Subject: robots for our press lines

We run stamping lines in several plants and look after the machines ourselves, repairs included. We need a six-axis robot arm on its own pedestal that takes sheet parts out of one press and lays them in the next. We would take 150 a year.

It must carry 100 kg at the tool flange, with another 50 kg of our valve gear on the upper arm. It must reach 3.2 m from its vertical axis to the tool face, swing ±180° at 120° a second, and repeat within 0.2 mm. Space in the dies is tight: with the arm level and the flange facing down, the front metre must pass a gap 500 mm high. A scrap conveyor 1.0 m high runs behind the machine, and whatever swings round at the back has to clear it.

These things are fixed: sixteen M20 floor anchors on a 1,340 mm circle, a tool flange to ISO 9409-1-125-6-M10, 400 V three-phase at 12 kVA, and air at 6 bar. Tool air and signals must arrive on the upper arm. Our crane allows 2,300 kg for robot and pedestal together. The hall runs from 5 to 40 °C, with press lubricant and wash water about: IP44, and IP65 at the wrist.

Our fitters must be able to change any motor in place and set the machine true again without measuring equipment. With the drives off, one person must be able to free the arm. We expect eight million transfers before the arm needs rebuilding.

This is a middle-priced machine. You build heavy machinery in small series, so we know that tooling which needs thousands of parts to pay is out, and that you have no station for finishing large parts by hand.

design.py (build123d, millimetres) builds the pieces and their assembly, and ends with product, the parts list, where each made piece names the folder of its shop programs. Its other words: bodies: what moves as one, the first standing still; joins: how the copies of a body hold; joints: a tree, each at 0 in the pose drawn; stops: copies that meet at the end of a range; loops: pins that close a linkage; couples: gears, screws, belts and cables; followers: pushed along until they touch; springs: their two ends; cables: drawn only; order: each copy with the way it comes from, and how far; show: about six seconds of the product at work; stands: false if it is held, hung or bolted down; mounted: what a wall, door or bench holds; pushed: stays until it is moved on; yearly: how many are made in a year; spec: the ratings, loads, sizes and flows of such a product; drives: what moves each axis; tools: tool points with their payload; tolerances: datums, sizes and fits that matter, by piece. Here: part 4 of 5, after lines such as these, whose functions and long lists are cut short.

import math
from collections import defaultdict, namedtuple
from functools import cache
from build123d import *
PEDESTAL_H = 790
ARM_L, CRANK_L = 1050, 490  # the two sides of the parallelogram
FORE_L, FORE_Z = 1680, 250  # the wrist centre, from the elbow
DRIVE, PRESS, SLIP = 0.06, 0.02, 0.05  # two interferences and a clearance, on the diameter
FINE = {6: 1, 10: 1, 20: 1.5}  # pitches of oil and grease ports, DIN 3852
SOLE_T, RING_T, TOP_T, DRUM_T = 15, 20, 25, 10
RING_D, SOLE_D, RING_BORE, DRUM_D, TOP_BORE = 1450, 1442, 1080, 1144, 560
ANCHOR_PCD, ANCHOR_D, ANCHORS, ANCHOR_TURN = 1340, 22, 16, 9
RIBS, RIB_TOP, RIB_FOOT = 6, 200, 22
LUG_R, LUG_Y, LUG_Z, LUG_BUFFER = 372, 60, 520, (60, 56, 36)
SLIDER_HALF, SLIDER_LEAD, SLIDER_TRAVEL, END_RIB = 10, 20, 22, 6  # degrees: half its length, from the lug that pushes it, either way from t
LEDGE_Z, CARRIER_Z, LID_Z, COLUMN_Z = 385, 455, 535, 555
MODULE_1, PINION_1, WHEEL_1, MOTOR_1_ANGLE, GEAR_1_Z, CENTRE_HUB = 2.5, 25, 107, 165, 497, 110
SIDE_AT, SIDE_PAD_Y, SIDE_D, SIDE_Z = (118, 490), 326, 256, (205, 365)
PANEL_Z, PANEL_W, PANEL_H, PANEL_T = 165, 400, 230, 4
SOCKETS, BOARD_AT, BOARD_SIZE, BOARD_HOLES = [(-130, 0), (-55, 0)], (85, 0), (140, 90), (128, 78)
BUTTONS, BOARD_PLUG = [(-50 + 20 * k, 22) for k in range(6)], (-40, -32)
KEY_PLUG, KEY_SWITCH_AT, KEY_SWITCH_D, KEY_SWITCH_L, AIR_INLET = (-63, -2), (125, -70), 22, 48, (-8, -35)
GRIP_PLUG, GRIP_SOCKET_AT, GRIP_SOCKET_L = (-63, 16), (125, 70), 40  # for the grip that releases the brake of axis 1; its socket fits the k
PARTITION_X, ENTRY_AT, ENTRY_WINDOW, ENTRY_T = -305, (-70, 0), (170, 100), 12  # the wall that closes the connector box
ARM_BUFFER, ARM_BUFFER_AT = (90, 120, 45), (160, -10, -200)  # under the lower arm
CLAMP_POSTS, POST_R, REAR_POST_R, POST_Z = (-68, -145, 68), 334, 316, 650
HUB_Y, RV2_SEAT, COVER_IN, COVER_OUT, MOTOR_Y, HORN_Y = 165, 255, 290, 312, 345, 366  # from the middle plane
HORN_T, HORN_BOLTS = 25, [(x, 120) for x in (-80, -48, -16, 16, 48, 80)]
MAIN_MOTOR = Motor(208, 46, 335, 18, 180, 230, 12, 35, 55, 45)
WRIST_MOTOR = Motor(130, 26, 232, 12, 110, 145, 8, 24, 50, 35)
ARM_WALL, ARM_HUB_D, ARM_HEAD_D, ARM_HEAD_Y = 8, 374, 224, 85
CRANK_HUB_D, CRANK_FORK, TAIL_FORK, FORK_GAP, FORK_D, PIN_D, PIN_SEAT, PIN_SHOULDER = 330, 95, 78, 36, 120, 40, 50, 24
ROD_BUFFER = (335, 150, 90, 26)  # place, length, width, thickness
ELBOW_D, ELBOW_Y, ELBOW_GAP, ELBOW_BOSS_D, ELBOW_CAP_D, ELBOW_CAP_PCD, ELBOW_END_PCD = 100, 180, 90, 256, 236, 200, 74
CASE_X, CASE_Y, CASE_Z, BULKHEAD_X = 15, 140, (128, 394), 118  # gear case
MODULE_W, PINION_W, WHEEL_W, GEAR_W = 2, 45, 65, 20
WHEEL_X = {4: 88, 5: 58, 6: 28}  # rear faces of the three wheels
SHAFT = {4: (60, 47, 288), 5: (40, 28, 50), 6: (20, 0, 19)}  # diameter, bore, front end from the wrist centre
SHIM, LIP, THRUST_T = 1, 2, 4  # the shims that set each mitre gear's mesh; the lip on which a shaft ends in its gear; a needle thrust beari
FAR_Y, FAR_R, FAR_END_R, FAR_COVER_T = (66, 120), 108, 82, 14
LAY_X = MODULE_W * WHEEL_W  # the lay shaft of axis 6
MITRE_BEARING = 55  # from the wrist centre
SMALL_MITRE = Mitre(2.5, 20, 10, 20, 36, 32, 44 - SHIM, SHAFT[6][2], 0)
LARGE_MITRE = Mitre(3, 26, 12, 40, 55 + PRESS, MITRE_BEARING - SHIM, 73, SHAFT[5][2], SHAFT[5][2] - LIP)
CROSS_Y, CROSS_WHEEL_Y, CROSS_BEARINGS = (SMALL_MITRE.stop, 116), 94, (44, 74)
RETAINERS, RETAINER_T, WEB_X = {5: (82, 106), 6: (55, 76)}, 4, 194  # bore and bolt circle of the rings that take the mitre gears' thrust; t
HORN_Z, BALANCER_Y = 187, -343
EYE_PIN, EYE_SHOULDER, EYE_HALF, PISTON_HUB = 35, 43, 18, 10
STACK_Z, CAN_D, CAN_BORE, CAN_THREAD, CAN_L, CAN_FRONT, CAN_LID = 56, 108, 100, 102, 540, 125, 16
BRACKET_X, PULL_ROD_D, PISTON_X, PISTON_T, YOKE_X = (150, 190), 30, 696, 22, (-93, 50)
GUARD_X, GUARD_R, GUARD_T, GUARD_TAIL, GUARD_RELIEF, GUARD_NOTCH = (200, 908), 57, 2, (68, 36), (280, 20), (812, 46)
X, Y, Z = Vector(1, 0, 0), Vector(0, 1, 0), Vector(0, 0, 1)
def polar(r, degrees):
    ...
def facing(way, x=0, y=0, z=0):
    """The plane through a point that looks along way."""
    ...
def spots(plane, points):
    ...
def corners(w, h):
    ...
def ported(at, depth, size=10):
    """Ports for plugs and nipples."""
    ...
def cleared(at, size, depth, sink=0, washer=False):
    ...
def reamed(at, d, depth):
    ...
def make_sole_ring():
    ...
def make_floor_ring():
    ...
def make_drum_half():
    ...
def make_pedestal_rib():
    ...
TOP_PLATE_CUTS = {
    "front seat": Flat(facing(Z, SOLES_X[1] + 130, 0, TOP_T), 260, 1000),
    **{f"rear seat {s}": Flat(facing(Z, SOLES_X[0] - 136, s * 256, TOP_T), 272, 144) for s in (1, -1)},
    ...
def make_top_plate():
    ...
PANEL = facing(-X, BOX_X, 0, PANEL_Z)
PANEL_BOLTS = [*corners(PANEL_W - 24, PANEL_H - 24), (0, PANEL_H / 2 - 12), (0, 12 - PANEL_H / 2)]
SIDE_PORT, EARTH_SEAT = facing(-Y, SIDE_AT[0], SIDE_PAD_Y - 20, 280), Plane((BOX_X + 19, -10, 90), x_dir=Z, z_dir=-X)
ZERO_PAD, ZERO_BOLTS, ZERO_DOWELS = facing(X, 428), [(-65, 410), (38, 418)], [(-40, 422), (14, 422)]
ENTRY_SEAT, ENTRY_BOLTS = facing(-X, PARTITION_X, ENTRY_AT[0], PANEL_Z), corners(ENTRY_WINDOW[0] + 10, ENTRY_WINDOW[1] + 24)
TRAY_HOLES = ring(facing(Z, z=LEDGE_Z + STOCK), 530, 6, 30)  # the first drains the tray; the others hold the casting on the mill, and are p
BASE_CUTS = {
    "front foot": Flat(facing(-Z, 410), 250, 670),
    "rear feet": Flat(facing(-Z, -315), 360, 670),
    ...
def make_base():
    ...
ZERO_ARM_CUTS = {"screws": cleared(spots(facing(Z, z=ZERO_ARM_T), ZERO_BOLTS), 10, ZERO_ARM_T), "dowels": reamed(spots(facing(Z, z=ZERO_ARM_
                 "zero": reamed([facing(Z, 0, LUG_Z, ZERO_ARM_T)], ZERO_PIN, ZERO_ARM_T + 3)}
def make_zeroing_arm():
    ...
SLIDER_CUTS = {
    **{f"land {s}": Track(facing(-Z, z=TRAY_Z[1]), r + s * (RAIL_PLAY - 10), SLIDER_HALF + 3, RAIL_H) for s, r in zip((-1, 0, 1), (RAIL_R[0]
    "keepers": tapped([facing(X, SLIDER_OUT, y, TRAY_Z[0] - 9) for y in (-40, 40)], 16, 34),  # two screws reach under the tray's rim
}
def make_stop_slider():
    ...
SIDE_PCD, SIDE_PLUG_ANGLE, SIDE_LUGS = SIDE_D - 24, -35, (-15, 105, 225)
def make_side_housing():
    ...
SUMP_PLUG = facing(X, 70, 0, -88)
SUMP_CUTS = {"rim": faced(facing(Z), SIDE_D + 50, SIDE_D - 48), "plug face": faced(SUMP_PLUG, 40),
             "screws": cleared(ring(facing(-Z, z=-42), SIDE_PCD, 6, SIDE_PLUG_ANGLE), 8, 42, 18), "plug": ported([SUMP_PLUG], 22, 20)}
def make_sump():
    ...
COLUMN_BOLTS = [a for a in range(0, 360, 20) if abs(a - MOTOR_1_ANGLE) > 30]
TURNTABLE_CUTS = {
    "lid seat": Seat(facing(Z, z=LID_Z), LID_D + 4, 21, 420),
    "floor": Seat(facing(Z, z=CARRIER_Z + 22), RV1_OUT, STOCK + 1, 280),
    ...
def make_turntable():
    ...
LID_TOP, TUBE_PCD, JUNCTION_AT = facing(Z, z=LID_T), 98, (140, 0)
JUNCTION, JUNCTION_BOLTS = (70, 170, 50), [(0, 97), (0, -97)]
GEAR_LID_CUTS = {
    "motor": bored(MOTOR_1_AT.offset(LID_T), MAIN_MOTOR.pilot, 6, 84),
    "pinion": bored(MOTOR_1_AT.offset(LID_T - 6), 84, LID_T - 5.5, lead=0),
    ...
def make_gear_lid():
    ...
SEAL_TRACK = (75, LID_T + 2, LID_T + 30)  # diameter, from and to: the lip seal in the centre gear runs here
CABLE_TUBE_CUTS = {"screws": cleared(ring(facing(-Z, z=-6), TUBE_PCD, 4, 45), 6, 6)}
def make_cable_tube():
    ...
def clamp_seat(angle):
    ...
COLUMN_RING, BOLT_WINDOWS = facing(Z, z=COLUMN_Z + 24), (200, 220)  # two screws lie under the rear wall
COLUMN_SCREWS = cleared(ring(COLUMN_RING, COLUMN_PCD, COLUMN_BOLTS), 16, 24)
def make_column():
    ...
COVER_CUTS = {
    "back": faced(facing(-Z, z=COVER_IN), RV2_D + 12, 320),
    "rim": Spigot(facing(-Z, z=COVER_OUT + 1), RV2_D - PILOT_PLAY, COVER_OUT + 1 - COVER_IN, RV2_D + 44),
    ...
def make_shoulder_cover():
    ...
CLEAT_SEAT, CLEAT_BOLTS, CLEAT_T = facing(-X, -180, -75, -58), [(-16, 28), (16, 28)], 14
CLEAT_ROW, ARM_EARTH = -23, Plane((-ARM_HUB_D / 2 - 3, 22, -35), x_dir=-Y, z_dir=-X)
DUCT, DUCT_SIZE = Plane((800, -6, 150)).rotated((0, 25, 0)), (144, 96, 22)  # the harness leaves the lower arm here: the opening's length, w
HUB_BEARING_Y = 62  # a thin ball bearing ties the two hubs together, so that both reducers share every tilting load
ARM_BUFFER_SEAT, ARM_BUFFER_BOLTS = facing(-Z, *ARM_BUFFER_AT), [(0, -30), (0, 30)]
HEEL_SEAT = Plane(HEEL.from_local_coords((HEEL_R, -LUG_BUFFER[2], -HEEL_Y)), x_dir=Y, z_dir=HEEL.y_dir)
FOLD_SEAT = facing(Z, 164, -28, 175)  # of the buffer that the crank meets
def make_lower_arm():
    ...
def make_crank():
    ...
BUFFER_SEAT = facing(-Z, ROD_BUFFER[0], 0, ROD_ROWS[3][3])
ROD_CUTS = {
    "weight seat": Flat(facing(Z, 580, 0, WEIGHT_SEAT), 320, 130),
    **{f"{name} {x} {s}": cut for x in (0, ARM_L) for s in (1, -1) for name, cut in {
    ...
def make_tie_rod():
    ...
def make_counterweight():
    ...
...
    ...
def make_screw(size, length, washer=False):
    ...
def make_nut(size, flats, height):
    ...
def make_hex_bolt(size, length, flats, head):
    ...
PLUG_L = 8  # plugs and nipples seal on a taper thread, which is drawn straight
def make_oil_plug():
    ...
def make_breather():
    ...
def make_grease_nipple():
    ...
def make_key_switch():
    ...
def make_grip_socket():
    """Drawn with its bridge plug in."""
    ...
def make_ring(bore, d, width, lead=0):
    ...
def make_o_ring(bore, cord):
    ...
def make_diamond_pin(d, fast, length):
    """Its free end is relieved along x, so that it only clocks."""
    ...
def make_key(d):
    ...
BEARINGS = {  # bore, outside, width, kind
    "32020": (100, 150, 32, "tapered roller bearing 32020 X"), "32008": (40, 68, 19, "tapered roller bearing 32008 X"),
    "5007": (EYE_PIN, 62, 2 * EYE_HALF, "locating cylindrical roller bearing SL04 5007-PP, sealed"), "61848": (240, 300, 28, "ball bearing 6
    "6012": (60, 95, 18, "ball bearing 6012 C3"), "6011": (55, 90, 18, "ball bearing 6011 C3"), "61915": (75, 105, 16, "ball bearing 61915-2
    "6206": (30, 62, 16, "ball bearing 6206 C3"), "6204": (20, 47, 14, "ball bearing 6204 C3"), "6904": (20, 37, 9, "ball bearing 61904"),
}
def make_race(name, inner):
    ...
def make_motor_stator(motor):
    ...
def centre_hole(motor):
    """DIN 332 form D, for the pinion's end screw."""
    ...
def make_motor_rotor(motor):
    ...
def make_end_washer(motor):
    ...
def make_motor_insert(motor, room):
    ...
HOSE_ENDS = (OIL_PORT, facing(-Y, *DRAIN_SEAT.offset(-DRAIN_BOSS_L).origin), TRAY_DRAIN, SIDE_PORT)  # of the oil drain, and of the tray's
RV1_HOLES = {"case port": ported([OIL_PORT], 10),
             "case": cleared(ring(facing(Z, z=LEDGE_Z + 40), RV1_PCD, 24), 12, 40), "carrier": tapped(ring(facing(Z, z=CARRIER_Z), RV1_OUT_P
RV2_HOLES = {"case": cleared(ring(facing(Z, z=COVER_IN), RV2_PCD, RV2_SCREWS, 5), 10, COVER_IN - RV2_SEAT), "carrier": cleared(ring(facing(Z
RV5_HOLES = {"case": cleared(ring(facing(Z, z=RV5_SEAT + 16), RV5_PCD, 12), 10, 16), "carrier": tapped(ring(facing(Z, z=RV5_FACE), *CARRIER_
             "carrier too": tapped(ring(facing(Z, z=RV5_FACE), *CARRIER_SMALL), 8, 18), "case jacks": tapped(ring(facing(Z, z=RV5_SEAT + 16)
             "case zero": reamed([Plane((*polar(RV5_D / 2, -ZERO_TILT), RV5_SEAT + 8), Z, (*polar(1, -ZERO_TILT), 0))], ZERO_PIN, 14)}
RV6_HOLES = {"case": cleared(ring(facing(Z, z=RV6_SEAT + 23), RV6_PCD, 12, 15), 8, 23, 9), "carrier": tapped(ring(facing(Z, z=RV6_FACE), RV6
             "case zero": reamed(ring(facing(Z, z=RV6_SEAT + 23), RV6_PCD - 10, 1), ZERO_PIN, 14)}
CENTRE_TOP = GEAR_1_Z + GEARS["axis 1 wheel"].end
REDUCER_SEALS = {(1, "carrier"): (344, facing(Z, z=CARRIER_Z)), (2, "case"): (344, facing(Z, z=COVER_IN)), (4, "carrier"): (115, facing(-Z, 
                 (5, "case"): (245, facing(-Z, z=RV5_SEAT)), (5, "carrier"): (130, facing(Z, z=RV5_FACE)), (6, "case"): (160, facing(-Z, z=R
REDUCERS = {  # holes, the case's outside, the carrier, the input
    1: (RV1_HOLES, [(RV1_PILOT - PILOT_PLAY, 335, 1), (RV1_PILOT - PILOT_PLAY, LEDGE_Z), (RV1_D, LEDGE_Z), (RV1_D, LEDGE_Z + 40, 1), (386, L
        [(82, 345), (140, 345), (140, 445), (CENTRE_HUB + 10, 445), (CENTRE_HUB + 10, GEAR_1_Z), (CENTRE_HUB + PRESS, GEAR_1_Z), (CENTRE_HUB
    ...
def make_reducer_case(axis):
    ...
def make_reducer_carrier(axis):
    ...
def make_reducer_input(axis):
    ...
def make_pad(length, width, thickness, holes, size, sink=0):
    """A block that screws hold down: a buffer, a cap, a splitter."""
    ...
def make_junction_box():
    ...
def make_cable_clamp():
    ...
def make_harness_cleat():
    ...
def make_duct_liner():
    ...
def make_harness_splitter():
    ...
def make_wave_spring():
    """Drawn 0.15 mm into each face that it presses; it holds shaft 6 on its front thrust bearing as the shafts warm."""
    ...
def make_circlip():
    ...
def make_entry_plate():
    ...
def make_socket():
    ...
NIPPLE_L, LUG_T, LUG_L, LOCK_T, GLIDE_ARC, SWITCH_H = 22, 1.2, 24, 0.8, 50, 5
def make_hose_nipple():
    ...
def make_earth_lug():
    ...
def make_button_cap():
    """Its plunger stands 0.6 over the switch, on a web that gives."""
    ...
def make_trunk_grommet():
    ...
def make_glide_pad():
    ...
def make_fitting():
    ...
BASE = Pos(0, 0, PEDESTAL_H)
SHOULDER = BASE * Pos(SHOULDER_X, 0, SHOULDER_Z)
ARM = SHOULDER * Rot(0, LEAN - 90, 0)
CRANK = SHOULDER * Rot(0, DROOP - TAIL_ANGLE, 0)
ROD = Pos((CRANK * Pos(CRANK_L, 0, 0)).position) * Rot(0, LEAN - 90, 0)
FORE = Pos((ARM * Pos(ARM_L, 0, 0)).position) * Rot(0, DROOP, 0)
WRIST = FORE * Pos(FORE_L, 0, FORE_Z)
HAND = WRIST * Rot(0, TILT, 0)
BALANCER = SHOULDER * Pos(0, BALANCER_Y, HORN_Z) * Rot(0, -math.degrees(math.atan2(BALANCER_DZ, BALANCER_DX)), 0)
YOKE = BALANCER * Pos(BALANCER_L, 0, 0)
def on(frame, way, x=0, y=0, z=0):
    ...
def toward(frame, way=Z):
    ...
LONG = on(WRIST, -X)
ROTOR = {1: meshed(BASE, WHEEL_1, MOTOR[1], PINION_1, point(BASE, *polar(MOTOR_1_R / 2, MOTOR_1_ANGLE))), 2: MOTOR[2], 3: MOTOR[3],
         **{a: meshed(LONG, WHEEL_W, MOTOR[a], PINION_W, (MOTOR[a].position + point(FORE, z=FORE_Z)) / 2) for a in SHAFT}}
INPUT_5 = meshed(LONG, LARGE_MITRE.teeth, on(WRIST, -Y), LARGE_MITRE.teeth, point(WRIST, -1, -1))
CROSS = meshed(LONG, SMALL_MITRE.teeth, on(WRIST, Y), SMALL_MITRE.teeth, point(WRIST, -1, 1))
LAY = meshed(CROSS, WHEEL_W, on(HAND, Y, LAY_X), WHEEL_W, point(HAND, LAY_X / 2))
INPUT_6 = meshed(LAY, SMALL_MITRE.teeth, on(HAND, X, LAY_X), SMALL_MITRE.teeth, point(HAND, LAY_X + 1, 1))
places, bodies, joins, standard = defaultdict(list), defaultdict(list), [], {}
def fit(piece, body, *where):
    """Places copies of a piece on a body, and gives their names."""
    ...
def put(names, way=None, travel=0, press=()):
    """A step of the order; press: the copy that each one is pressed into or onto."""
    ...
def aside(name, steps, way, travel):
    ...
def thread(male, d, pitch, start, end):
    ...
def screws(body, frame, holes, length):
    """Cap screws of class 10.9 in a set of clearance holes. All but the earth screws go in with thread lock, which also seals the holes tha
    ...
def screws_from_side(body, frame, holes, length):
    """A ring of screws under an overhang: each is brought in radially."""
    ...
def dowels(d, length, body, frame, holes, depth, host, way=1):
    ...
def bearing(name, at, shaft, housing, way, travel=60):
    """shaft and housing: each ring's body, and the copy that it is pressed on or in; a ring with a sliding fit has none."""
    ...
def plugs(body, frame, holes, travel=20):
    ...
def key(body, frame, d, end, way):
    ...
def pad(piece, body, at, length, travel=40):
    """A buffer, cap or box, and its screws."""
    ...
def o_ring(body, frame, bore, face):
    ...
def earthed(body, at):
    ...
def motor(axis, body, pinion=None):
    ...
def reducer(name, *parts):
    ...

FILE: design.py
PADS = {  # length, width, thickness, holes, screw, counterbore
    "Arm buffer": (*ARM_BUFFER, ARM_BUFFER_BOLTS, 10, 35), "Rod buffer": (*ROD_BUFFER[1:], [(-45, 0), (45, 0)], 8, 17), "Lug buffer": (*LUG_BUFFER, [(0, 0)], 10, 28), "Neck buffer": (66, 62, 26, [(0, 0)], 8, 20),
    "Gauge cap": (32, 44, 13, [(0, 0)], 10, 6), "Outlet cap": (104, 50, 8, OUTLET_BOLTS, 6, 1), "Harness splitter": (44, 176, 72, CLAMP_BOLTS, 8, 58),
    "Junction box": (6, JUNCTION_BOLTS, 6, 0), "Cable clamp": (30, [(0, -6)], 8, 9), "Harness socket": (5, SOCKET_BOLTS, 4, 0), "Harness cleat": (CLEAT_T, CLEAT_BOLTS, 8, 0),
    "Cable entry plate": (ENTRY_T, ENTRY_BOLTS, 6, 0),
}


def pedestal_steps():
    floor = SOLE_T + RING_T
    sole, foot = fit("Sole ring", "base", Rot(0, 0, ANCHOR_TURN)), fit("Floor ring", "base", Pos(0, 0, SOLE_T) * Rot(0, 0, ANCHOR_TURN))
    halves = fit("Drum half", "base", *[Pos(0, 0, floor) * Rot(0, 0, a) for a in (-40, 140)])
    ribs = fit("Pedestal rib", "base", *[on(Rot(0, 0, 360 * k / RIBS - 90), -Y, DRUM_D / 2 - DRUM_T - 0.05, DRUM_T / 2, floor) for k in range(RIBS)])
    top = fit("Top plate", "base", Pos(0, 0, PEDESTAL_H - TOP_T))
    seams = [sole + foot, halves, *[[h, p] for h in halves for p in foot + top], *[[r, p] for k, r in enumerate(ribs) for p in (halves[2 * k // RIBS], *top)]]
    joins.extend([*pair, "weld"] for pair in seams)  # MAG fillet welds
    plate, (first, second) = places["Top plate"][0], TOP_PLATE_CUTS["dowels"].at
    clocked = Plane(second.origin, second.origin - first.origin, Z).offset(-22)
    return [put(sole), put(foot, Z, 50), *[put([h], Z, 800) for h in halves], put(ribs, Z, 800), put(top, Z, 50),
            dowels(16, 40, "base", plate, reamed([first], 16, 22), 22, *top), put(fit("Foot diamond pin", "base", plate * clocked.location), Z, 50, top)]


def base_steps():
    lid, side = BASE * Pos(0, 0, LID_Z), BASE * Pos(*SIDE_AT)
    sump, panel, zero = side * Pos(0, 0, SIDE_Z[0]) * Rot(0, 0, SIDE_PLUG_ANGLE), BASE * PANEL.location, BASE * ZERO_PAD.location
    tube, board = on(BASE, -Z, z=COLUMN_Z), panel * Pos(*BOARD_AT, PANEL_T - STANDOFF_L - BOARD_T)
    gears = reducer("Axis 1", ("base", BASE), ("column", BASE), ("centre gear", BASE))
    slider, column_screws = BASE * Rot(0, 0, 180 - SLIDER_TRAVEL), screws("column", BASE, COLUMN_SCREWS, 70)["put"]
    turret = [
        put(gears, Z, 200), screws("base", BASE, RV1_HOLES["case"], 70), o_ring("column", BASE, *REDUCER_SEALS[1, "carrier"]),
        put(fit("Turntable", "column", BASE), Z, 120), screws("column", BASE, TURNTABLE_CUTS["carrier"], 50), plugs("column", BASE, TURNTABLE_CUTS["tooling"], 90),
        key("centre gear", BASE, CENTRE_HUB, CENTRE_TOP, 1), put(fit("Axis 1 wheel", "centre gear", BASE * Pos(0, 0, GEAR_1_Z)), Z, 80, gears[2:]),
        put(fit("Centre seal", "centre gear", BASE * Pos(0, 0, CENTRE_TOP - 9)), Z, 50, gears[2:]),
        dowels(16, 60, "column", BASE, TURNTABLE_CUTS["dowels"], 22, "Turntable-1"), put(fit("Gear lid", "column", lid), Z, 60),
        put(fit("Cable tube", "column", tube), Z, 280), screws("column", tube, CABLE_TUBE_CUTS["screws"], 16),
        put(fit("Trunk grommet", "column", BASE * Pos(0, 0, COLUMN_Z + 6)), Z, 40, ["Cable tube-1"]), put(fit("Column", "column", BASE), Z, 100),
        *[{"put": [name], "path": [Z * 900] if a in BOLT_WINDOWS else [Z * 72, Vector(*polar(-200, a)), Z * 800]} for name, a in zip(column_screws, COLUMN_BOLTS)],
        put(fit("Breather", "column", lid * GEAR_LID_CUTS["oil"].at[0].location), Z, 70), *pad("Junction box", "column", BASE * Pos(*JUNCTION_AT, COLUMN_Z), 16)]
    entry, entry_screws = pad("Cable entry plate", "base", BASE * ENTRY_SEAT.location, 20)
    drain = sump * SUMP_PLUG.location
    chamber = [put(fit("Side housing", "base", side)), put(fit("Sump", "base", sump), -Z, 40), screws("base", sump, SUMP_CUTS["screws"], 40),
               put(fit("Sealing ring", "base", drain), toward(drain), 30), put(fit("Drain plug", "base", drain * Pos(0, 0, 1.5)), toward(drain), 30)]
    plate = [put(fit("Connector plate", "base", panel)), put(fit("Button cap", "base", *[panel * Pos(BOARD_AT[0] + u, BOARD_AT[1] + v, PANEL_T) for u, v in BUTTONS]), -X, 10, ["Connector plate-1"]),
             put(fit("Standoff", "base", *[on(panel, -Z, BOARD_AT[0] + u, BOARD_AT[1] + v, PANEL_T) for u, v in corners(*BOARD_HOLES)]), -X, 20, ["Connector plate-1"]),
             *[step for piece, nut, at in (("Key switch", "Switch nut", KEY_SWITCH_AT), ("Grip socket", "Switch nut", GRIP_SOCKET_AT), ("Bulkhead fitting", "Fitting nut", AIR_INLET))
               for step in (put(fit(piece, "base", panel * Pos(*at, PANEL_T)), -X, 60), put(fit(nut, "base", on(panel, -Z, *at)), X, 60))],
             put(fit("Brake board", "base", board), X, 30), screws("base", board, cleared(spots(facing(-Z), corners(*BOARD_HOLES)), 3, BOARD_T), 8),
             *[step for u, v in SOCKETS for step in pad("Harness socket", "base", panel * Pos(u, v, PANEL_T), 10)]]
    foot = [put(fit("Base", "base", BASE)), *aside("drip pot", chamber, Y, 250),
            {"put": screws("base", BASE, BASE_CUTS["side housing"], 40)["put"], "path": [-Y * 260, Z * 400]},
            plugs("base", BASE, ported(TRAY_HOLES[1:], PLUG_L), 110), plugs("base", BASE, BASE_CUTS["oil drain"]), *turret[:2],
            *[{"put": fit("Hose nipple", "base", BASE * at.location), "path": [at.z_dir * out, -Z * 400]} for at, out in zip(HOSE_ENDS, (14, 50, 14, 50))]]
    return [*aside("foot", foot, Z, 60), *screws_from_side("base", BASE, BASE_CUTS["feet"], 65), *turret[2:],
            {"put": entry["put"], "path": [-X * 30, Z * 14, -X * 200]}, entry_screws, *earthed("base", BASE * EARTH_SEAT.location), *aside("connectors", plate, -X, 150),
            screws("base", panel, cleared(spots(facing(Z, z=PANEL_T), PANEL_BOLTS), 6, PANEL_T), 16),
            put(fit("Stop slider", "stop slider", slider), Z, 100), screws("stop slider", slider, SLIDER_CUTS["keepers"], 50),
            put(fit("Zeroing arm", "base", zero), X, 40), screws("base", zero, ZERO_ARM_CUTS["screws"], 30), dowels(8, 24, "base", BASE, BASE_CUTS["zeroing dowels"], 12, "Base-1"),
            *[step for at in TURNTABLE_CUTS["buffers"].at for step in pad("Lug buffer", "column", BASE * at.location, 25)],
            *[step for a in CLAMP_POSTS for step in pad("Cable clamp", "column", BASE * clamp_seat(a).location, 35)], *motor(1, "column", "Axis 1 pinion")]


def shoulder_steps():
    arm = [put(fit("Lower arm", "lower arm", ARM)), *pad("Harness cleat", "lower arm", ARM * CLEAT_SEAT.location, 25), *earthed("lower arm", ARM * ARM_EARTH.location),
           put(fit("Duct liner", "lower arm", ARM * DUCT.location), toward(ARM, DUCT.z_dir), 30, ["Lower arm-1"]), *pad("Arm buffer", "lower arm", ARM * ARM_BUFFER_SEAT.location, 30),
           *[step for seat in (HEEL_SEAT, FOLD_SEAT) for step in pad("Lug buffer", "lower arm", ARM * seat.location, 25)],
           bearing("61848", on(ARM, Y, y=HUB_BEARING_Y), ("lower arm", "Lower arm-1"), ("crank",), 1),
           {"put": fit("Crank", "crank", CRANK), "path": [Y * 40, toward(CRANK, X) * 500]}]
    steps = aside("arm", arm, Z, 550)
    for axis, s, body, link in ((2, -1, "lower arm", ARM), (3, 1, "crank", CRANK)):
        fixed, moving = on(SHOULDER, Y * s) * Rot(0, 0, 90 + 90 * s), on(link, Y * s)
        parts = reducer("Shoulder", ("column", fixed), (body, moving), (f"rotor {axis}", ROTOR[axis] * Pos(0, 0, MOTOR_Y) * Rot(180, 0, 0)))
        steps += [put(parts, Y * s, 160), screws(body, moving, RV2_HOLES["carrier"], 130), o_ring("column", fixed, *REDUCER_SEALS[2, "case"]), put(fit("Shoulder cover", "column", fixed), Y * s, 60),
                  screws("column", fixed, COVER_CUTS["screws"], 65), plugs("column", fixed, COVER_CUTS["grease"]), *motor(axis, "column")]
    return steps


def elbow_steps():
    head, shaft = ARM * Pos(ARM_L, 0, 0), ("lower arm", "Elbow shaft-1")
    steps = [put(fit("Forearm", "forearm", FORE), toward(FORE), 400), put(fit("Elbow shaft", "lower arm", on(head, -Y)), -Y, 400, ["Lower arm-1"]),
             put(fit("Elbow spacer", "lower arm", on(head, Y, y=ARM_HEAD_Y)), Y, 120)]
    for s, end, cuts, length in ((-1, "Cone pin", CONE_PIN_CUTS, 70), (1, "Elbow end plate", END_PLATE_CUTS, 35)):
        cap, plate = on(FORE, Y * s, y=s * ELBOW_Y), on(head, Y * s, y=s * ELBOW_Y)
        steps += [put(fit("Elbow seal", "forearm", on(FORE, Y * s, y=s * (ELBOW_Y - 50))), Y * s, 80, ["Forearm-1"]),
                  bearing("32020", on(FORE, Y * s, y=s * (ELBOW_Y - 32)), shaft, ("forearm", "Forearm-1"), 1),
                  put(fit(end, "lower arm", plate), Y * s, 40), screws("lower arm", plate, cuts["screws"], length)]
        cover = fit("Elbow cap", "forearm", cap)
        steps += [*aside(cover[0], [put(cover), put(fit("Elbow seal", "forearm", cap), -Y * s, 30, cover)], Y * s, 220), screws("forearm", cap, ELBOW_CAP_CUTS["screws"], 30)]
    return steps


def rod_steps():
    rod, pins = [put(fit("Tie rod", "tie rod", ROD))], []
    for x, pin, body, half, fork, head in ((0, "Crank pin", "crank", CRANK_FORK, "Crank-1", -Y), (ARM_L, "Tail pin", "forearm", TAIL_FORK, "Forearm-1", Y)):
        rod.append(put(fit("Rod spacer", body, on(ROD, Y, x)), Y, 60))
        for s in (1, -1):
            rod += [bearing("32008", on(ROD, Y * s, x, s * 5), (body, pin + "-1"), ("tie rod", "Tie rod-1"), 1), put(fit("Rod seal", "tie rod", on(ROD, Y * s, x, s * 25)), Y * s, 40, ["Tie rod-1"])]
        at = on(ROD, -head, x)
        pins += [put(fit(pin, body, at), head, 220, [fork]), put(fit(pin + " cap", body, at), -head, 100), screws(body, at, pin_cap_cuts(half)["screws"], 25)]
    rod += [*pad("Rod buffer", "tie rod", ROD * BUFFER_SEAT.location, 25), put(fit("Counterweight", "tie rod", ROD), toward(ROD), 120), screws("tie rod", ROD, ROD_CUTS["weight"], 120)]
    return [*aside("rod", rod, toward(ROD), 300), *pins]


def keyed_on(piece, body, frame, d, end, way, shaft, z=0):
    return [key(body, frame, d, end, way), put(fit(piece, body, frame * Pos(0, 0, z)), toward(frame) * way, 70, [shaft])]


def small_mitre_steps(body, frame, shaft):
    return [put(fit("Small shim", body, frame * Pos(0, 0, SMALL_MITRE.end)), -toward(frame), 40), *keyed_on("Small mitre gear", body, frame, SMALL_MITRE.bore, SMALL_MITRE.stop, -1, shaft)]


def large_mitre_steps(body, frame, gear):
    return [put(gear), put(fit("Large shim", body, frame * Pos(0, 0, LARGE_MITRE.back)), toward(frame), 40), bearing("6011", frame * Pos(0, 0, MITRE_BEARING), (body, *gear), ("wrist",), 1)]


def retained(axis, body, seat):
    return [put(fit(f"Axis {axis} retainer", body, seat), toward(seat), 120), screws(body, seat, cleared(retainer_holes(axis, facing(Z, z=RETAINER_T)), 6, RETAINER_T), 16)]


def shaft_steps():
    ahead, housing = toward(FORE, X), ("forearm", "Forearm-1")
    shaft = {a: fit(f"Axis {a} shaft", f"shaft {a}", LONG) for a in SHAFT}
    wheel = {a: keyed_on(f"Axis {a} wheel", f"shaft {a}", LONG, SHAFT[a][0], wheel_seat_end(a), 1, *shaft[a], FORE_L - WHEEL_X[a] - GEAR_W) for a in SHAFT}

    def inside(piece, a, *seats):
        """Bearings or seals in a hollow shaft, each from its nearer end; the RNA bearings are set with retaining compound, the rest are pressed in."""
        names = fit(piece, f"shaft {a}", *[LONG * Pos(0, 0, z) for z in seats])
        joins.extend([name, *shaft[a], "glue" if "RNA" in piece else "press"] for name in names)
        return [put([name], ahead * (1 if z < STEADY else -1), 850 if z == STEADY else 60) for name, z in zip(names, seats)]

    (front_4, rear_4), (front_5, rear_5) = shaft_span(4), shaft_span(5)
    outer = [put(shaft[4]), *inside("Needle bearing HK4020", 4, front_4 + SEAT_DEPTH - 20, rear_4 - SEAT_DEPTH), *inside("Shaft 5 seal", 4, front_4 + 20, rear_4 - 24),
             key("shaft 4", LONG, SHAFT[4][0], SHAFT[4][2], -1)]
    large = fit("Large mitre gear", "shaft 5", LONG)
    middle = [put(shaft[5]), *inside("Needle bearing RNA4902", 5, front_5 + SEAT_DEPTH - 13, STEADY, rear_5 - SEAT_DEPTH), *inside("Shaft 6 seal", 5, front_5 + 24, rear_5 - 28),
              key("shaft 5", LONG, SHAFT[5][0], SHAFT[5][2], -1), *aside("axis 5 pinion", large_mitre_steps("shaft 5", LONG, large), ahead, 60)]
    inner = [put(shaft[6]), put(fit("Thrust bearing", "shaft 6", LONG * Pos(0, 0, SMALL_MITRE.end + SHIM)), ahead, 40), *small_mitre_steps("shaft 6", LONG, *shaft[6])]
    wheel_face = LONG * Pos(0, 0, FORE_L - WHEEL_X[6] - GEAR_W)
    clip = fit("Circlip", "shaft 6", wheel_face * Pos(0, 0, -CLIP_T))
    joins.append([*clip, *shaft[6], "snap"])
    parts = reducer("Axis 4", ("forearm", LONG), ("wrist", LONG), ("shaft 4", LONG))
    joins.extend([[parts[2], *shaft[4], "press"], [*large, *shaft[5], "press"]])
    plate = on(FORE, X)
    return [put(fit("Shaft seal", "forearm", on(FORE, X, BULKHEAD_X + 16, 0, FORE_Z)), -ahead, 150, housing[1:]), *aside("outer shaft", outer, ahead, 1350),
            bearing("6012", on(FORE, X, BULKHEAD_X - 6, 0, FORE_Z), ("shaft 4", *shaft[4]), ("forearm",), -1, 150), *wheel[4],
            dowels(8, 24, "forearm", FORE, FOREARM_CUTS["tip dowel"], 12, "Forearm-1"),
            put(parts, ahead, 80), *screws_from_side("forearm", FORE, FOREARM_CUTS["reducer"], 55),
            o_ring("wrist", LONG, *REDUCER_SEALS[4, "carrier"]), put(fit("Neck spacer", "wrist", LONG), ahead, 40, parts[1:2]),
            *aside("middle shaft", middle, ahead, 1600), *wheel[5], *aside("inner shaft", inner, ahead, 1700),
            put(fit("Thrust bearing", "shaft 6", wheel_face * Pos(0, 0, -2 * THRUST_T)), -ahead, 70), put(clip, -ahead, 70),
            put(fit("Wave spring", "shaft 6", wheel_face * Pos(0, 0, -THRUST_T)), -ahead, 70), *wheel[6],
            bearing("6904", on(FORE, X, CASE_X - 9, 0, FORE_Z), ("shaft 6", *shaft[6]), ("forearm",), -1),
            dowels(8, 24, "forearm", FORE, FOREARM_CUTS["dowels"], 12, "Forearm-1"), put(fit("Motor plate", "forearm", plate), -ahead, 600), screws("forearm", plate, MOTOR_PLATE_CUTS["screws"], 20),
            plugs("forearm", plate, MOTOR_PLATE_CUTS["oil"]), *[step for a in SHAFT for step in motor(a, "forearm", f"Axis {a} pinion")],
            put(fit("Bulkhead fitting", "forearm", *[plate * at.location for at in MOTOR_PLATE_CUTS["fittings"].at]), -ahead, 50),
            *pad("Outlet cap", "forearm", FORE * OUTLET_SEAT.location, 16), *pad("Harness splitter", "forearm", FORE * CLAMP_SEAT.location, 30)]


def cross_shaft_steps(body, frame, housing):
    """The shaft goes in with its mitre gear and inner bearing; spacers and outer bearing follow from the far side."""
    shaft = fit("Cross shaft", body, frame)
    inner, outer = (bearing("6204", frame * Pos(0, 0, y), (body, *shaft), (housing,), 1, 90) for y in CROSS_BEARINGS)
    return [*aside(body, [put(shaft), *small_mitre_steps(body, frame, *shaft), inner], -Y, 250),
            put(fit("Bearing spacer", body, frame), Y, 70), outer, put(fit("Wheel spacer", body, frame), Y, 40)]


def wrist_steps():
    body, down, flange = ("wrist", *fit("Wrist body", "wrist", WRIST)), toward(HAND, X), on(HAND, X)
    five = reducer("Axis 5", ("wrist", on(WRIST, -Y)), ("hand", on(HAND, -Y)), ("input 5", INPUT_5))
    large = fit("Large mitre gear", "input 5", INPUT_5)
    joins.append([*large, five[2], "press"])
    input_5 = [put(five[2:]), key("input 5", INPUT_5, LARGE_MITRE.bore, SHAFT[5][2], -1), *aside("axis 5 wheel", large_mitre_steps("input 5", INPUT_5, large), Y, 60)]
    drum = [put(five[:2]), o_ring("wrist", on(WRIST, -Y), *REDUCER_SEALS[5, "case"]), o_ring("hand", on(HAND, -Y), *REDUCER_SEALS[5, "carrier"])]
    wrist = [put([body[1]]), *cross_shaft_steps("cross shaft", CROSS, "wrist"), *aside("input 5", input_5, -Y, 120), *retained(5, "wrist", on(WRIST, -Y, y=-LARGE_MITRE.end)),
             *aside("drum", drum, -Y, 120), screws("wrist", on(WRIST, -Y), RV5_HOLES["case"], 35), bearing("61915", on(WRIST, Y, y=FAR_Y[0]), body, ("hand",), 1)]
    cheek = [put(fit("Far cheek", "hand", HAND)), put(fit("Trunnion seal", "hand", on(HAND, Y, y=FAR_Y[0] + 16.5)), Y, 50, ["Far cheek-1"]), *cross_shaft_steps("lay shaft", LAY, "hand")]
    six = reducer("Axis 6", ("hand", flange), ("flange", flange), ("input 6", INPUT_6 * Pos(0, 0, -LAY_X)))
    input_6 = [put(six[2:]), bearing("6206", on(HAND, X, WEB_X - 16), ("input 6", six[2]), ("hand",), 1, 100), *small_mitre_steps("input 6", INPUT_6, six[2])]
    cover = on(HAND, Y, y=FAR_Y[1])
    # The far cheek sets the hand; only then are the near cheek's screws tightened, and its two dowel holes reamed.
    return [*aside("wrist", wrist, toward(WRIST, X), 330), *screws_from_side("wrist", WRIST, WRIST_BODY_CUTS["screws"], 35),
            *[step for s in (1, -1) for step in pad("Neck buffer", "wrist", WRIST * neck_buffer_seat(s).location, 20)],
            put(fit("Near cheek", "hand", HAND), -Y, 80), screws("hand", HAND, NEAR_CHEEK_CUTS["big"], 35), screws("hand", HAND, NEAR_CHEEK_CUTS["small"], 35),
            plugs("hand", HAND, NEAR_CHEEK_CUTS["jack"]), plugs("wrist", WRIST, WRIST_BODY_CUTS["oil"]), put(fit("Hand", "hand", HAND), down, 150),
            *aside("far cheek", cheek, Y, 120), screws("hand", HAND, FAR_CHEEK_CUTS["hand"], 30),
            screws("hand", HAND, NEAR_CHEEK_CUTS["hand"], 30), dowels(8, 24, "hand", HAND, HAND_CUTS["dowels"], 12, "Hand-1"), plugs("hand", HAND, HAND_CUTS["oil"]),
            *[step for k, (name, frame) in enumerate((("cross shaft", CROSS), ("lay shaft", LAY)))
              for step in keyed_on("Axis 6 wheel", name, frame, SMALL_MITRE.bore, CROSS_Y[1], 1, f"Cross shaft-{k + 1}", CROSS_WHEEL_Y)],
            put(fit("Wrist cover", "hand", cover), Y, 30), screws("hand", cover, WRIST_COVER_CUTS["screws"], 16), plugs("hand", cover, WRIST_COVER_CUTS["oil"]),
            *pad("Gauge cap", "hand", HAND * GAUGE_SEAT.location, 20), *aside("input 6", input_6, down, 130), *retained(6, "hand", on(HAND, X, WEB_X)),
            *aside("axis 6", [put(six[:2]), o_ring("hand", flange, *REDUCER_SEALS[6, "case"])], down, 130), screws("hand", flange, RV6_HOLES["case"], 30),
            put(fit("Tool flange", "flange", flange), down, 30), screws("flange", flange, TOOL_FLANGE_CUTS["carrier"], 30)]


def balancer_steps():
    ahead, horn, pivot, eye = toward(BALANCER, X), on(SHOULDER, -Y, y=-HORN_Y), on(SHOULDER, Y, 0, BALANCER_Y, HORN_Z), on(YOKE, -Y)
    steps = [put(fit("Balancer bracket", "balancer", BALANCER)), bearing("5007", pivot * Pos(0, 0, -EYE_HALF), ("column",), ("balancer", "Balancer bracket-1"), 1)]
    for s in (1, -1):
        rod, can = on(BALANCER, X, z=s * STACK_Z), on(YOKE, X, -CAN_FRONT - CAN_L, 0, s * STACK_Z)
        lid = fit("Rear lid", "cans", can)
        guides = [put(fit("Guide bush", "cans", can * Pos(0, 0, -3)), -ahead, 30, lid), put(fit("Spring guide", "cans", can * Pos(0, 0, CAN_LID)), ahead, 30, lid)]
        steps += [put(fit("Pull rod", "balancer", rod), ahead, 40), *aside(lid[0], [put(lid), *guides], ahead, 400),
                  *[put(fit(f"{size} spring", "cans", can * Pos(0, 0, CAN_LID)), ahead, 400) for size in ("Inner", "Outer")],
                  put(fit("Piston", "balancer", rod * Pos(0, 0, PISTON_X)), ahead, 40),
                  {"put": fit("Guide ring", "balancer", rod * Pos(0, 0, PISTON_X + 6.15)), "in_place": "wound"}, put(fit("Spring can", "cans", can), ahead, 600),
                  put(fit("Front lid", "cans", on(can, -Z, z=CAN_L)), ahead, 40)]
    guard = fit("Balancer guard", "balancer", BALANCER)
    glides = fit("Glide pad", "balancer", *[on(BALANCER, X, 660, 0, s * STACK_Z) * Rot(0, 0, 90 * s - GLIDE_ARC / 2) for s in (1, -1)])
    joins.extend([name, *guard, "glue"] for name in glides)
    steps += [put(fit("Balancer yoke", "cans", YOKE), ahead, 40), put(fit("Yoke bolt", "cans", *[YOKE * at.location for at in YOKE_CUTS["screws"].at]), ahead, 200),
              bearing("5007", eye * Pos(0, 0, -EYE_HALF), ("lower arm",), ("cans", "Balancer yoke-1"), 1),
              put(fit("Grease nipple", "balancer", BALANCER * BRACKET_CUTS["grease"].at[0].location), -ahead, 20), put(fit("Grease nipple", "cans", YOKE * YOKE_CUTS["grease"].at[0].location), ahead, 20),
              *aside("horn", [put(fit("Horn", "column", horn)), put(fit("Horn pin", "column", pivot), -Y, 90, ["Horn-1"]), put(fit("Pin keeper", "column", horn * Pos(0, 0, HORN_T)), -Y, 20),
                              screws("column", horn, cleared(spots(facing(Z, z=HORN_T + KEEPER_T), KEEPER_BOLTS), 6, KEEPER_T), 12)], -Y, 90),
              put(fit("Pin washer", "column", pivot * Pos(0, 0, EYE_HALF)), Y, 30), screws("column", pivot, cleared([facing(Z, z=EYE_HALF + 4)], 8, 4), 20),
              *aside("guard", [put(guard), put(glides, ahead, 300)], ahead, 1050),
              screws("balancer", BALANCER, cleared([at.offset(GUARD_T) for at in BRACKET_CUTS["guard"].at], 6, GUARD_T), 12)]
    # Each can is closed under a press, and then holds its springs' preload. The balancer is hung with the lower arm upright and the yoke bolts backed off,
    # which then draw the pistons clear of the lids; the order has it as drawn
    cover, (first, second) = places["Shoulder cover"][0], COVER_CUTS["dowels"].at
    return [dowels(10, 24, "column", cover, reamed([first], 10, 14), 14, "Shoulder cover-1"), put(fit("Diamond pin", "column", cover * second.offset(-14).location), -Y, 34, ["Shoulder cover-1"]),
            *aside("balancer", steps, -Y, 150), screws("column", horn, HORN_CUTS["screws"], 40),
            put(fit("Eye washer", "lower arm", eye * Pos(0, 0, EYE_HALF)), -Y, 40), screws("lower arm", eye, cleared([facing(Z, z=EYE_HALF + 11)], 12, 11), 35)]


order = [*pedestal_steps(), *base_steps(), *shoulder_steps(), *elbow_steps(), *rod_steps(), *shaft_steps(), *wrist_steps(), *balancer_steps()]


def copies(piece, shape):
    return [place * shape for place in places[piece]]


if __name__ == "__main__":
    assembly = Compound(children=[
        *copies("Sole ring", make_sole_ring()),  # Sole ring
        *copies("Floor ring", make_floor_ring()),  # Floor ring
        *copies("Drum half", make_drum_half()),  # Drum half
        *copies("Pedestal rib", make_pedestal_rib()),  # Pedestal rib
        *copies("Top plate", make_top_plate()),  # Top plate

        *copies("Foot diamond pin", make_diamond_pin(16, 22, 40)),  # Foot diamond pin
        *copies("Axis 1 reducer case", make_reducer_case(1)),  # Axis 1 reducer case
        *copies("Axis 1 reducer carrier", make_reducer_carrier(1)),  # Axis 1 reducer carrier
        *copies("Axis 1 reducer input", make_reducer_input(1)),  # Axis 1 reducer input
        *copies("O-ring 344x2", make_o_ring(344, 2)),  # O-ring 344x2
        *copies("Turntable", make_turntable()),  # Turntable
        *copies("Oil plug", make_oil_plug()),  # Oil plug
        *copies("Axis 1 wheel", make_axis_1_wheel()),  # Axis 1 wheel
        *copies("Centre seal", make_ring(SEAL_TRACK[0], 90, 8)),  # Centre seal
        *copies("Gear lid", make_gear_lid()),  # Gear lid
        *copies("Breather", make_breather()),  # Breather
        *copies("Cable tube", make_cable_tube()),  # Cable tube
        *copies("Trunk grommet", make_trunk_grommet()),  # Trunk grommet
        *copies("Junction box", make_junction_box()),  # Junction box
        *copies("Column", make_column()),  # Column
        *copies("Side housing", make_side_housing()),  # Side housing
        *copies("Sump", make_sump()),  # Sump
        *copies("Drain plug", make_hex_bolt(20, 14, 30, 10)),  # Drain plug
        *copies("Sealing ring", make_ring(20.2, 26, 1.5)),  # Sealing ring
        *copies("Connector plate", make_connector_plate()),  # Connector plate
        *copies("Button cap", make_button_cap()),  # Button cap
        *copies("Key switch", make_key_switch()),  # Key switch
        *copies("Grip socket", make_grip_socket()),  # Grip socket
        *copies("Switch nut", make_nut(KEY_SWITCH_D, 27, 6)),  # Switch nut
        *copies("Fitting nut", make_nut(12, 18, 10.8)),  # Fitting nut
        *copies("Standoff", make_ring(3, 4.2, STANDOFF_L)),  # Standoff
        *copies("Brake board", make_brake_board()),  # Brake board
        *copies("Harness socket", make_socket()),  # Harness socket
        *copies("Base", make_base()),  # Base
        *copies("Cable entry plate", make_entry_plate()),  # Cable entry plate
        *copies("Stop slider", make_stop_slider()),  # Stop slider
        *copies("Hose nipple", make_hose_nipple()),  # Hose nipple
        *copies("Earth lug", make_earth_lug()),  # Earth lug
        *copies("Toothed washer", make_ring(8.4, 15, LOCK_T)),  # Toothed washer
        *copies("Zeroing arm", make_zeroing_arm()),  # Zeroing arm
        *copies("Lug buffer", make_pad(*PADS["Lug buffer"])),  # Lug buffer
        *copies("Cable clamp", make_cable_clamp()),  # Cable clamp
        *copies("Main motor stator", make_motor_stator(MAIN_MOTOR)),  # Main motor stator
        *copies("Main motor brake", make_motor_insert(MAIN_MOTOR, 1)),  # Main motor brake
        *copies("Main motor encoder", make_motor_insert(MAIN_MOTOR, 2)),  # Main motor encoder
        *copies("Main motor rotor", make_motor_rotor(MAIN_MOTOR)),  # Main motor rotor
        *copies("O-ring 185x2", make_o_ring(185, 2)),  # O-ring 185x2
        *copies("Axis 1 pinion", make_axis_1_pinion()),  # Axis 1 pinion
        *copies("Main pinion washer", make_end_washer(MAIN_MOTOR)),  # Main pinion washer
        *copies("Lower arm", make_lower_arm()),  # Lower arm
        *copies("Harness cleat", make_harness_cleat()),  # Harness cleat
        *copies("Duct liner", make_duct_liner()),  # Duct liner
        *copies("Bearing 61848 inner ring", make_race("61848", inner=True)),  # Bearing 61848 inner ring
        *copies("Bearing 61848 outer ring", make_race("61848", inner=False)),  # Bearing 61848 outer ring
        *copies("Arm buffer", make_pad(*PADS["Arm buffer"])),  # Arm buffer
        *copies("Crank", make_crank()),  # Crank
        *copies("Shoulder reducer case", make_reducer_case(2)),  # Shoulder reducer case
        *copies("Shoulder reducer carrier", make_reducer_carrier(2)),  # Shoulder reducer carrier
        *copies("Shoulder reducer input", make_reducer_input(2)),  # Shoulder reducer input
        *copies("Shoulder cover", make_shoulder_cover()),  # Shoulder cover
        *copies("Forearm", make_forearm()),  # Forearm
        *copies("Elbow shaft", make_elbow_shaft()),  # Elbow shaft
        *copies("Elbow spacer", make_elbow_spacer()),  # Elbow spacer
        *copies("Elbow seal", make_ring(120, 140, 13)),  # Elbow seal
        *copies("Bearing 32020 inner ring", make_race("32020", inner=True)),  # Bearing 32020 inner ring
        *copies("Bearing 32020 outer ring", make_race("32020", inner=False)),  # Bearing 32020 outer ring
        *copies("Cone pin", make_cone_pin()),  # Cone pin
        *copies("Elbow cap", make_elbow_cap()),  # Elbow cap
        *copies("Elbow end plate", make_elbow_end_plate()),  # Elbow end plate
        *copies("Tie rod", make_tie_rod()),  # Tie rod
        *copies("Rod spacer", make_rod_spacer()),  # Rod spacer
        *copies("Bearing 32008 inner ring", make_race("32008", inner=True)),  # Bearing 32008 inner ring
        *copies("Bearing 32008 outer ring", make_race("32008", inner=False)),  # Bearing 32008 outer ring
        *copies("Rod seal", make_ring(PIN_SEAT, 68, 7)),  # Rod seal
        *copies("Crank pin", make_crank_pin()),  # Crank pin
        *copies("Crank pin cap", make_crank_pin_cap()),  # Crank pin cap
        *copies("Tail pin", make_tail_pin()),  # Tail pin
        *copies("Tail pin cap", make_tail_pin_cap()),  # Tail pin cap
        *copies("Rod buffer", make_pad(*PADS["Rod buffer"])),  # Rod buffer
        *copies("Counterweight", make_counterweight()),  # Counterweight
        *copies("Axis 4 shaft", make_axis_4_shaft()),  # Axis 4 shaft
        *copies("Axis 5 shaft", make_axis_5_shaft()),  # Axis 5 shaft
        *copies("Axis 6 shaft", make_axis_6_shaft()),  # Axis 6 shaft
        *copies("Axis 4 wheel", make_axis_4_wheel()),  # Axis 4 wheel
        *copies("Axis 5 wheel", make_axis_5_wheel()),  # Axis 5 wheel
        *copies("Axis 6 wheel", make_axis_6_wheel()),  # Axis 6 wheel
        *copies("Shaft 5 seal", make_ring(40, 47.2, 4)),  # Shaft 5 seal
        *copies("Needle bearing HK4020", make_ring(40.06, 47.08, 20)),  # Needle bearing HK4020
        *copies("Large mitre gear", make_large_mitre_gear()),  # Large mitre gear
        *copies("Shaft 6 seal", make_ring(20, 28.2, 4)),  # Shaft 6 seal
        *copies("Needle bearing RNA4902", make_ring(20.06, 28 - PRESS, 13)),  # Needle bearing RNA4902
        *copies("Bearing 6011 inner ring", make_race("6011", inner=True)),  # Bearing 6011 inner ring
        *copies("Bearing 6011 outer ring", make_race("6011", inner=False)),  # Bearing 6011 outer ring
        *copies("Thrust bearing", make_ring(20.1, 35, THRUST_T)),  # Thrust bearing
        *copies("Small shim", make_ring(20.1, 28, SHIM)),  # Small shim
        *copies("Large shim", make_ring(55.1, 65, SHIM)),  # Large shim
        *copies("Small mitre gear", make_small_mitre_gear()),  # Small mitre gear
        *copies("Axis 4 reducer case", make_reducer_case(4)),  # Axis 4 reducer case
        *copies("Axis 4 reducer carrier", make_reducer_carrier(4)),  # Axis 4 reducer carrier
        *copies("Axis 4 reducer input", make_reducer_input(4)),  # Axis 4 reducer input
        *copies("Shaft seal", make_ring(60, 80, 8)),  # Shaft seal
        *copies("Bearing 6012 inner ring", make_race("6012", inner=True)),  # Bearing 6012 inner ring
        *copies("Bearing 6012 outer ring", make_race("6012", inner=False)),  # Bearing 6012 outer ring
        *copies("O-ring 115x2", make_o_ring(115, 2)),  # O-ring 115x2
        *copies("Neck spacer", make_neck_spacer()),  # Neck spacer
        *copies("Circlip", make_circlip()),  # Circlip
        *copies("Wave spring", make_wave_spring()),  # Wave spring
        *copies("Bearing 6904 inner ring", make_race("6904", inner=True)),  # Bearing 6904 inner ring
        *copies("Bearing 6904 outer ring", make_race("6904", inner=False)),  # Bearing 6904 outer ring
        *copies("Motor plate", make_motor_plate()),  # Motor plate
        *copies("Wrist motor stator", make_motor_stator(WRIST_MOTOR)),  # Wrist motor stator
        *copies("Wrist motor brake", make_motor_insert(WRIST_MOTOR, 1)),  # Wrist motor brake
        *copies("Wrist motor encoder", make_motor_insert(WRIST_MOTOR, 2)),  # Wrist motor encoder
        *copies("Wrist motor rotor", make_motor_rotor(WRIST_MOTOR)),  # Wrist motor rotor
        *copies("Axis 4 pinion", make_axis_4_pinion()),  # Axis 4 pinion
        *copies("Axis 5 pinion", make_axis_5_pinion()),  # Axis 5 pinion
        *copies("Axis 6 pinion", make_axis_6_pinion()),  # Axis 6 pinion
        *copies("Wrist pinion washer", make_end_washer(WRIST_MOTOR)),  # Wrist pinion washer
        *copies("Bulkhead fitting", make_fitting()),  # Bulkhead fitting
        *copies("Outlet cap", make_pad(*PADS["Outlet cap"])),  # Outlet cap
        *copies("Harness splitter", make_harness_splitter()),  # Harness splitter
        *copies("Wrist body", make_wrist_body()),  # Wrist body
        *copies("Axis 5 reducer case", make_reducer_case(5)),  # Axis 5 reducer case
        *copies("Axis 5 reducer carrier", make_reducer_carrier(5)),  # Axis 5 reducer carrier
        *copies("Axis 5 reducer input", make_reducer_input(5)),  # Axis 5 reducer input
        *copies("O-ring 245x2", make_o_ring(245, 2)),  # O-ring 245x2
        *copies("O-ring 130x2", make_o_ring(130, 2)),  # O-ring 130x2
        *copies("Cross shaft", make_cross_shaft()),  # Cross shaft
        *copies("Bearing spacer", make_bearing_spacer()),  # Bearing spacer
        *copies("Wheel spacer", make_wheel_spacer()),  # Wheel spacer
        *copies("Axis 5 retainer", make_axis_5_retainer()),  # Axis 5 retainer
        *copies("Axis 6 retainer", make_axis_6_retainer()),  # Axis 6 retainer
        *copies("Bearing 6206 inner ring", make_race("6206", inner=True)),  # Bearing 6206 inner ring
        *copies("Bearing 6206 outer ring", make_race("6206", inner=False)),  # Bearing 6206 outer ring
        *copies("Bearing 6204 inner ring", make_race("6204", inner=True)),  # Bearing 6204 inner ring
        *copies("Bearing 6204 outer ring", make_race("6204", inner=False)),  # Bearing 6204 outer ring
        *copies("Bearing 61915 inner ring", make_race("61915", inner=True)),  # Bearing 61915 inner ring
        *copies("Bearing 61915 outer ring", make_race("61915", inner=False)),  # Bearing 61915 outer ring
        *copies("Far cheek", make_far_cheek()),  # Far cheek
        *copies("Trunnion seal", make_ring(75, 95, 5)),  # Trunnion seal
        *copies("Axis 6 reducer case", make_reducer_case(6)),  # Axis 6 reducer case
        *copies("Axis 6 reducer carrier", make_reducer_carrier(6)),  # Axis 6 reducer carrier
        *copies("Axis 6 reducer input", make_reducer_input(6)),  # Axis 6 reducer input
        *copies("Neck buffer", make_pad(*PADS["Neck buffer"])),  # Neck buffer
        *copies("Near cheek", make_near_cheek()),  # Near cheek
        *copies("Hand", make_hand()),  # Hand
        *copies("Wrist cover", make_wrist_cover()),  # Wrist cover
        *copies("Gauge cap", make_pad(*PADS["Gauge cap"])),  # Gauge cap
        *copies("O-ring 160x2", make_o_ring(160, 2)),  # O-ring 160x2
        *copies("Tool flange", make_tool_flange()),  # Tool flange
        *copies("Balancer bracket", make_balancer_bracket()),  # Balancer bracket
        *copies("Bearing 5007 inner ring", make_race("5007", inner=True)),  # Bearing 5007 inner ring
        *copies("Bearing 5007 outer ring", make_race("5007", inner=False)),  # Bearing 5007 outer ring
        *copies("Rear lid", make_rear_lid()),  # Rear lid
        *copies("Pull rod", make_pull_rod()),  # Pull rod
        *copies("Guide bush", make_ring(PULL_ROD_D + 0.1, 34 + DRIVE, CAN_LID)),  # Guide bush
        *copies("Spring guide", make_spring_guide()),  # Spring guide
        *copies("Inner spring", make_inner_spring()),  # Inner spring
        *copies("Outer spring", make_outer_spring()),  # Outer spring
        *copies("Piston", make_piston()),  # Piston
        *copies("Guide ring", make_ring(TAPE_GROOVE, TAPE_GROOVE + 3, 9.7)),  # Guide ring
        *copies("Spring can", make_spring_can()),  # Spring can
        *copies("Front lid", make_front_lid()),  # Front lid
        *copies("Balancer guard", make_balancer_guard()),  # Balancer guard
        *copies("Glide pad", make_glide_pad()),  # Glide pad
        *copies("Balancer yoke", make_balancer_yoke()),  # Balancer yoke
        *copies("Yoke bolt", make_hex_bolt(20, 180, 30, 12.5)),  # Yoke bolt
        *copies("Horn", make_horn()),  # Horn
        *copies("Horn pin", make_horn_pin()),  # Horn pin
        *copies("Pin keeper", make_pin_keeper()),  # Pin keeper
        *copies("Grease nipple", make_grease_nipple()),  # Grease nipple
        *copies("Pin washer", make_ring(9, EYE_SHOULDER, 4)),  # Pin washer
        *copies("Diamond pin", make_diamond_pin(10, 14, 24)),  # Diamond pin
        *copies("Eye washer", make_eye_washer()),  # Eye washer
        *copies("Dowel 16x40", make_ring(0, 16, 40, 1.6)),  # Dowel 16x40
        *copies("Key 10x8x20", make_key(60)),  # Key 10x8x20
        *copies("Dowel 16x60", make_ring(0, 16, 60, 1.6)),  # Dowel 16x60
        *copies("Key 10x8x32", make_key(35)),  # Key 10x8x32
        *copies("Key 6x6x20", make_key(20)),  # Key 6x6x20
        *copies("Dowel 8x24", make_ring(0, 8, 24, 0.8)),  # Dowel 8x24
        *copies("Key 8x7x20", make_key(24)),  # Key 8x7x20
        *copies("Dowel 10x24", make_ring(0, 10, 24, 1.0)),  # Dowel 10x24
        *copies("Screw M3x8", make_screw(3, 8)),  # Screw M3x8
        *copies("Screw M4x10", make_screw(4, 10)),  # Screw M4x10
        *copies("Screw M6x12", make_screw(6, 12)),  # Screw M6x12
        *copies("Screw M6x16", make_screw(6, 16)),  # Screw M6x16
        *copies("Screw M6x20", make_screw(6, 20)),  # Screw M6x20
        *copies("Screw M8x12", make_screw(8, 12)),  # Screw M8x12
        *copies("Screw M8x20", make_screw(8, 20)),  # Screw M8x20
        *copies("Screw M8x25", make_screw(8, 25)),  # Screw M8x25
        *copies("Screw M8x30", make_screw(8, 30)),  # Screw M8x30
        *copies("Screw M8x35", make_screw(8, 35)),  # Screw M8x35
        *copies("Screw M8x40", make_screw(8, 40)),  # Screw M8x40
        *copies("Screw M10x20", make_screw(10, 20)),  # Screw M10x20
        *copies("Screw M10x25", make_screw(10, 25)),  # Screw M10x25
        *copies("Screw M10x30", make_screw(10, 30)),  # Screw M10x30
        *copies("Screw M10x35", make_screw(10, 35)),  # Screw M10x35
        *copies("Screw M10x40", make_screw(10, 40)),  # Screw M10x40
        *copies("Screw M12x35", make_screw(12, 35)),  # Screw M12x35
        *copies("Screw M12x40", make_screw(12, 40)),  # Screw M12x40
        *copies("Screw M12x70", make_screw(12, 70)),  # Screw M12x70
        *copies("Screw M16x50", make_screw(16, 50)),  # Screw M16x50
        *copies("Screw M16x70", make_screw(16, 70)),  # Screw M16x70
        *copies("Screw M16x120", make_screw(16, 120)),  # Screw M16x120
        *copies("Screw M16x130", make_screw(16, 130)),  # Screw M16x130
        *copies("Screw M20x65", make_screw(20, 65)),  # Screw M20x65
        *copies("Washer screw M8x35", make_screw(8, 35, washer=True)),  # Washer screw M8x35
        *copies("Washer screw M10x30", make_screw(10, 30, washer=True)),  # Washer screw M10x30
        *copies("Washer screw M10x55", make_screw(10, 55, washer=True)),  # Washer screw M10x55
        *copies("Washer screw M10x65", make_screw(10, 65, washer=True)),  # Washer screw M10x65
        *copies("Washer screw M12x35", make_screw(12, 35, washer=True)),  # Washer screw M12x35
    ])

# ================================================================ the product
SILVER, BLACK = "#cfd0d2 paint", "#232325 paint"
IRON, ALLOY, PLATE, SHEET = "ductile iron", "aluminium A356", "mild steel S235", "aluminium 6061-T6"  # the A356 castings are in temper T6
TOUGH, GEAR_STEEL, C45 = "alloy steel 42CrMo4", "case-hardening steel 16MnCr5", "steel C45"
MADE = [
    (PLATE, BLACK, ["Sole ring", "Floor ring", "Drum half", "Pedestal rib", "Top plate", "Spring can"]),
    (IRON, SILVER, ["Base", "Stop slider", "Turntable", "Column", "Lower arm", "Crank", "Tie rod", "Wrist body", "Balancer bracket", "Balancer yoke"]),
    ("cast iron", SILVER, ["Counterweight"]),
    (ALLOY, SILVER, ["Side housing", "Sump", "Shoulder cover", "Forearm", "Near cheek", "Hand", "Far cheek", "Wrist cover"]),
    (SHEET, SILVER, ["Gear lid", "Motor plate"]),
    (SHEET, "aluminium", ["Neck spacer"]),
    ("acetal (POM)", "black plastic", ["Spring guide"]),
    (PLATE, "steel", ["Axis 5 retainer", "Axis 6 retainer"]),
    ("aluminium 5052-H32", SILVER, ["Balancer guard"]),
    (PLATE, SILVER, ["Zeroing arm", "Connector plate", "Pin keeper"]),
    ("structural steel S355", SILVER, ["Horn"]),
    (TOUGH, "zinc steel", ["Crank pin", "Tail pin", "Cone pin", "Horn pin"]),
    (C45, "zinc steel", ["Crank pin cap", "Tail pin cap", "Elbow cap", "Elbow end plate", "Eye washer"]),
    (TOUGH, "steel", ["Elbow shaft", "Cross shaft", "Pull rod", *[f"Axis {a} shaft" for a in SHAFT]]),
    (C45, "steel", ["Elbow spacer", "Rod spacer", "Bearing spacer", "Wheel spacer", "Piston"]),
    (C45, "blackened steel", ["Cable tube", "Tool flange", "Rear lid", "Front lid"]),
    (GEAR_STEEL, "steel", ["Small mitre gear", "Large mitre gear", *[f"Axis {a} {kind}" for a in (1, *SHAFT) for kind in ("wheel", "pinion")]]),
    ("spring steel", "blackened steel", ["Outer spring", "Inner spring"]),
    ("FR4", "green plastic", ["Brake board"]),
]
pieces = {name: {"folder": name.lower().replace(" ", "_"), "material": material, "finish": finish} for material, finish, names in MADE for name in names}


def threads_of(*holes):
    return [{"male": False, "d": h.size, "pitch": h.pitch, "from": at.origin, "to": at.offset(-h.thread).origin} for h in holes if h.thread for at in h.at]


pieces["Spring can"]["threads"] = [thread(False, CAN_THREAD, 2, 0, 20), thread(False, CAN_THREAD, 2, CAN_L, CAN_L - 20)]
pieces["Rear lid"]["threads"] = pieces["Front lid"]["threads"] = [thread(True, CAN_THREAD, 2, CAN_LID, 4)]
pieces["Pull rod"]["threads"] = [thread(True, 24, 3, ROD_ENDS[0], BRACKET_X[1] - 5), thread(True, 24, 3, ROD_ENDS[1], ROD_SHOULDER + 5)]
pieces["Piston"]["threads"] = [thread(False, 24, 3, PISTON_T, -PISTON_HUB)]
pieces["Balancer bracket"]["threads"] = threads_of(BRACKET_CUTS["rods"])

RATIO = {1: 35.6, 2: 171, 3: 171, 4: 80, 5: 81, 6: 57}  # of the reducers alone
# The reducers have the ratings of catalogue sizes, and flanges to the robot maker's drawing
# That of axis 4 is the high-torque hollow type: 675 N m mean and 1223 N m peak torque, and 1487 N m of tilt, of which wrist and payload take 910 at rest
for name, axis, bought, kilos, finish in (
        ("Axis 1", 1, "hollow cycloidal reducer size 320, ratio 35.6, with main bearings and seals", (28, 46, 5.5), "steel"),
        ("Shoulder", 2, "cycloidal reducer size 450, ratio 171, with main bearings and seals", (19, 36, 2), "blackened steel"),
        ("Axis 4", 4, "hollow strain wave reducer size 50, ratio 80, with crossed roller bearing and seals", (1.8, 4.4, 2.5), "steel"),
        ("Axis 5", 5, "cycloidal reducer size 160, ratio 81, with main bearings and seals", (8, 17, 1.4), SILVER),
        ("Axis 6", 6, "cycloidal reducer size 40, ratio 57, with main bearings and seals", (4.2, 4.6, 0.5), "blackened steel")):
    for part, kg in zip(("case", "carrier", "input"), kilos):
        tapped_holes = threads_of(*[cut for key_, cut in REDUCERS[axis][0].items() if key_.startswith(part)])
        pieces[f"{name} reducer {part}"] = {"bought": bought, "material": "steel", "finish": finish, "grams": 1000 * kg, "threads": tapped_holes}
for name, bought, kilos in (("Main", "AC servo motor 400 V 7.5 kW, 32 N m at 2250 rpm, 80 N m peak, 3500 rpm at most, with 24 V brake 60 N m and absolute encoder", (21, 7, 3.5, 0.5)),
                            ("Wrist", "AC servo motor 400 V 2.5 kW, 8 N m at 3000 rpm, 21 N m peak, 4000 rpm at most, with 24 V brake 12 N m and absolute encoder", (6, 2, 0.8, 0.2))):
    for part, kg, finish in zip(("stator", "rotor", "brake", "encoder"), kilos, (BLACK, "steel", "zinc steel", "black plastic")):
        pieces[f"{name} motor {part}"] = {"bought": bought, "material": "steel", "finish": finish, "grams": 1000 * kg}
pieces["Main motor rotor"]["threads"], pieces["Wrist motor rotor"]["threads"] = (threads_of(centre_hole(size)) for size in (MAIN_MOTOR, WRIST_MOTOR))
pieces |= {f"Bearing {name} {side} ring": {"bought": size[3], "material": "steel", "finish": "steel"} for name, size in BEARINGS.items() for side in ("inner", "outer")}
pieces |= standard | {"Yoke bolt": {"bought": "ISO4017 M20x180"}, "Standoff": {"bought": f"STANDOFF M3x{STANDOFF_L}"}, "Fitting nut": {"bought": "ISO4032 M12"}}
PORT_THREAD = {"threads": [thread(True, 10, FINE[10], 0, -PLUG_L)]}
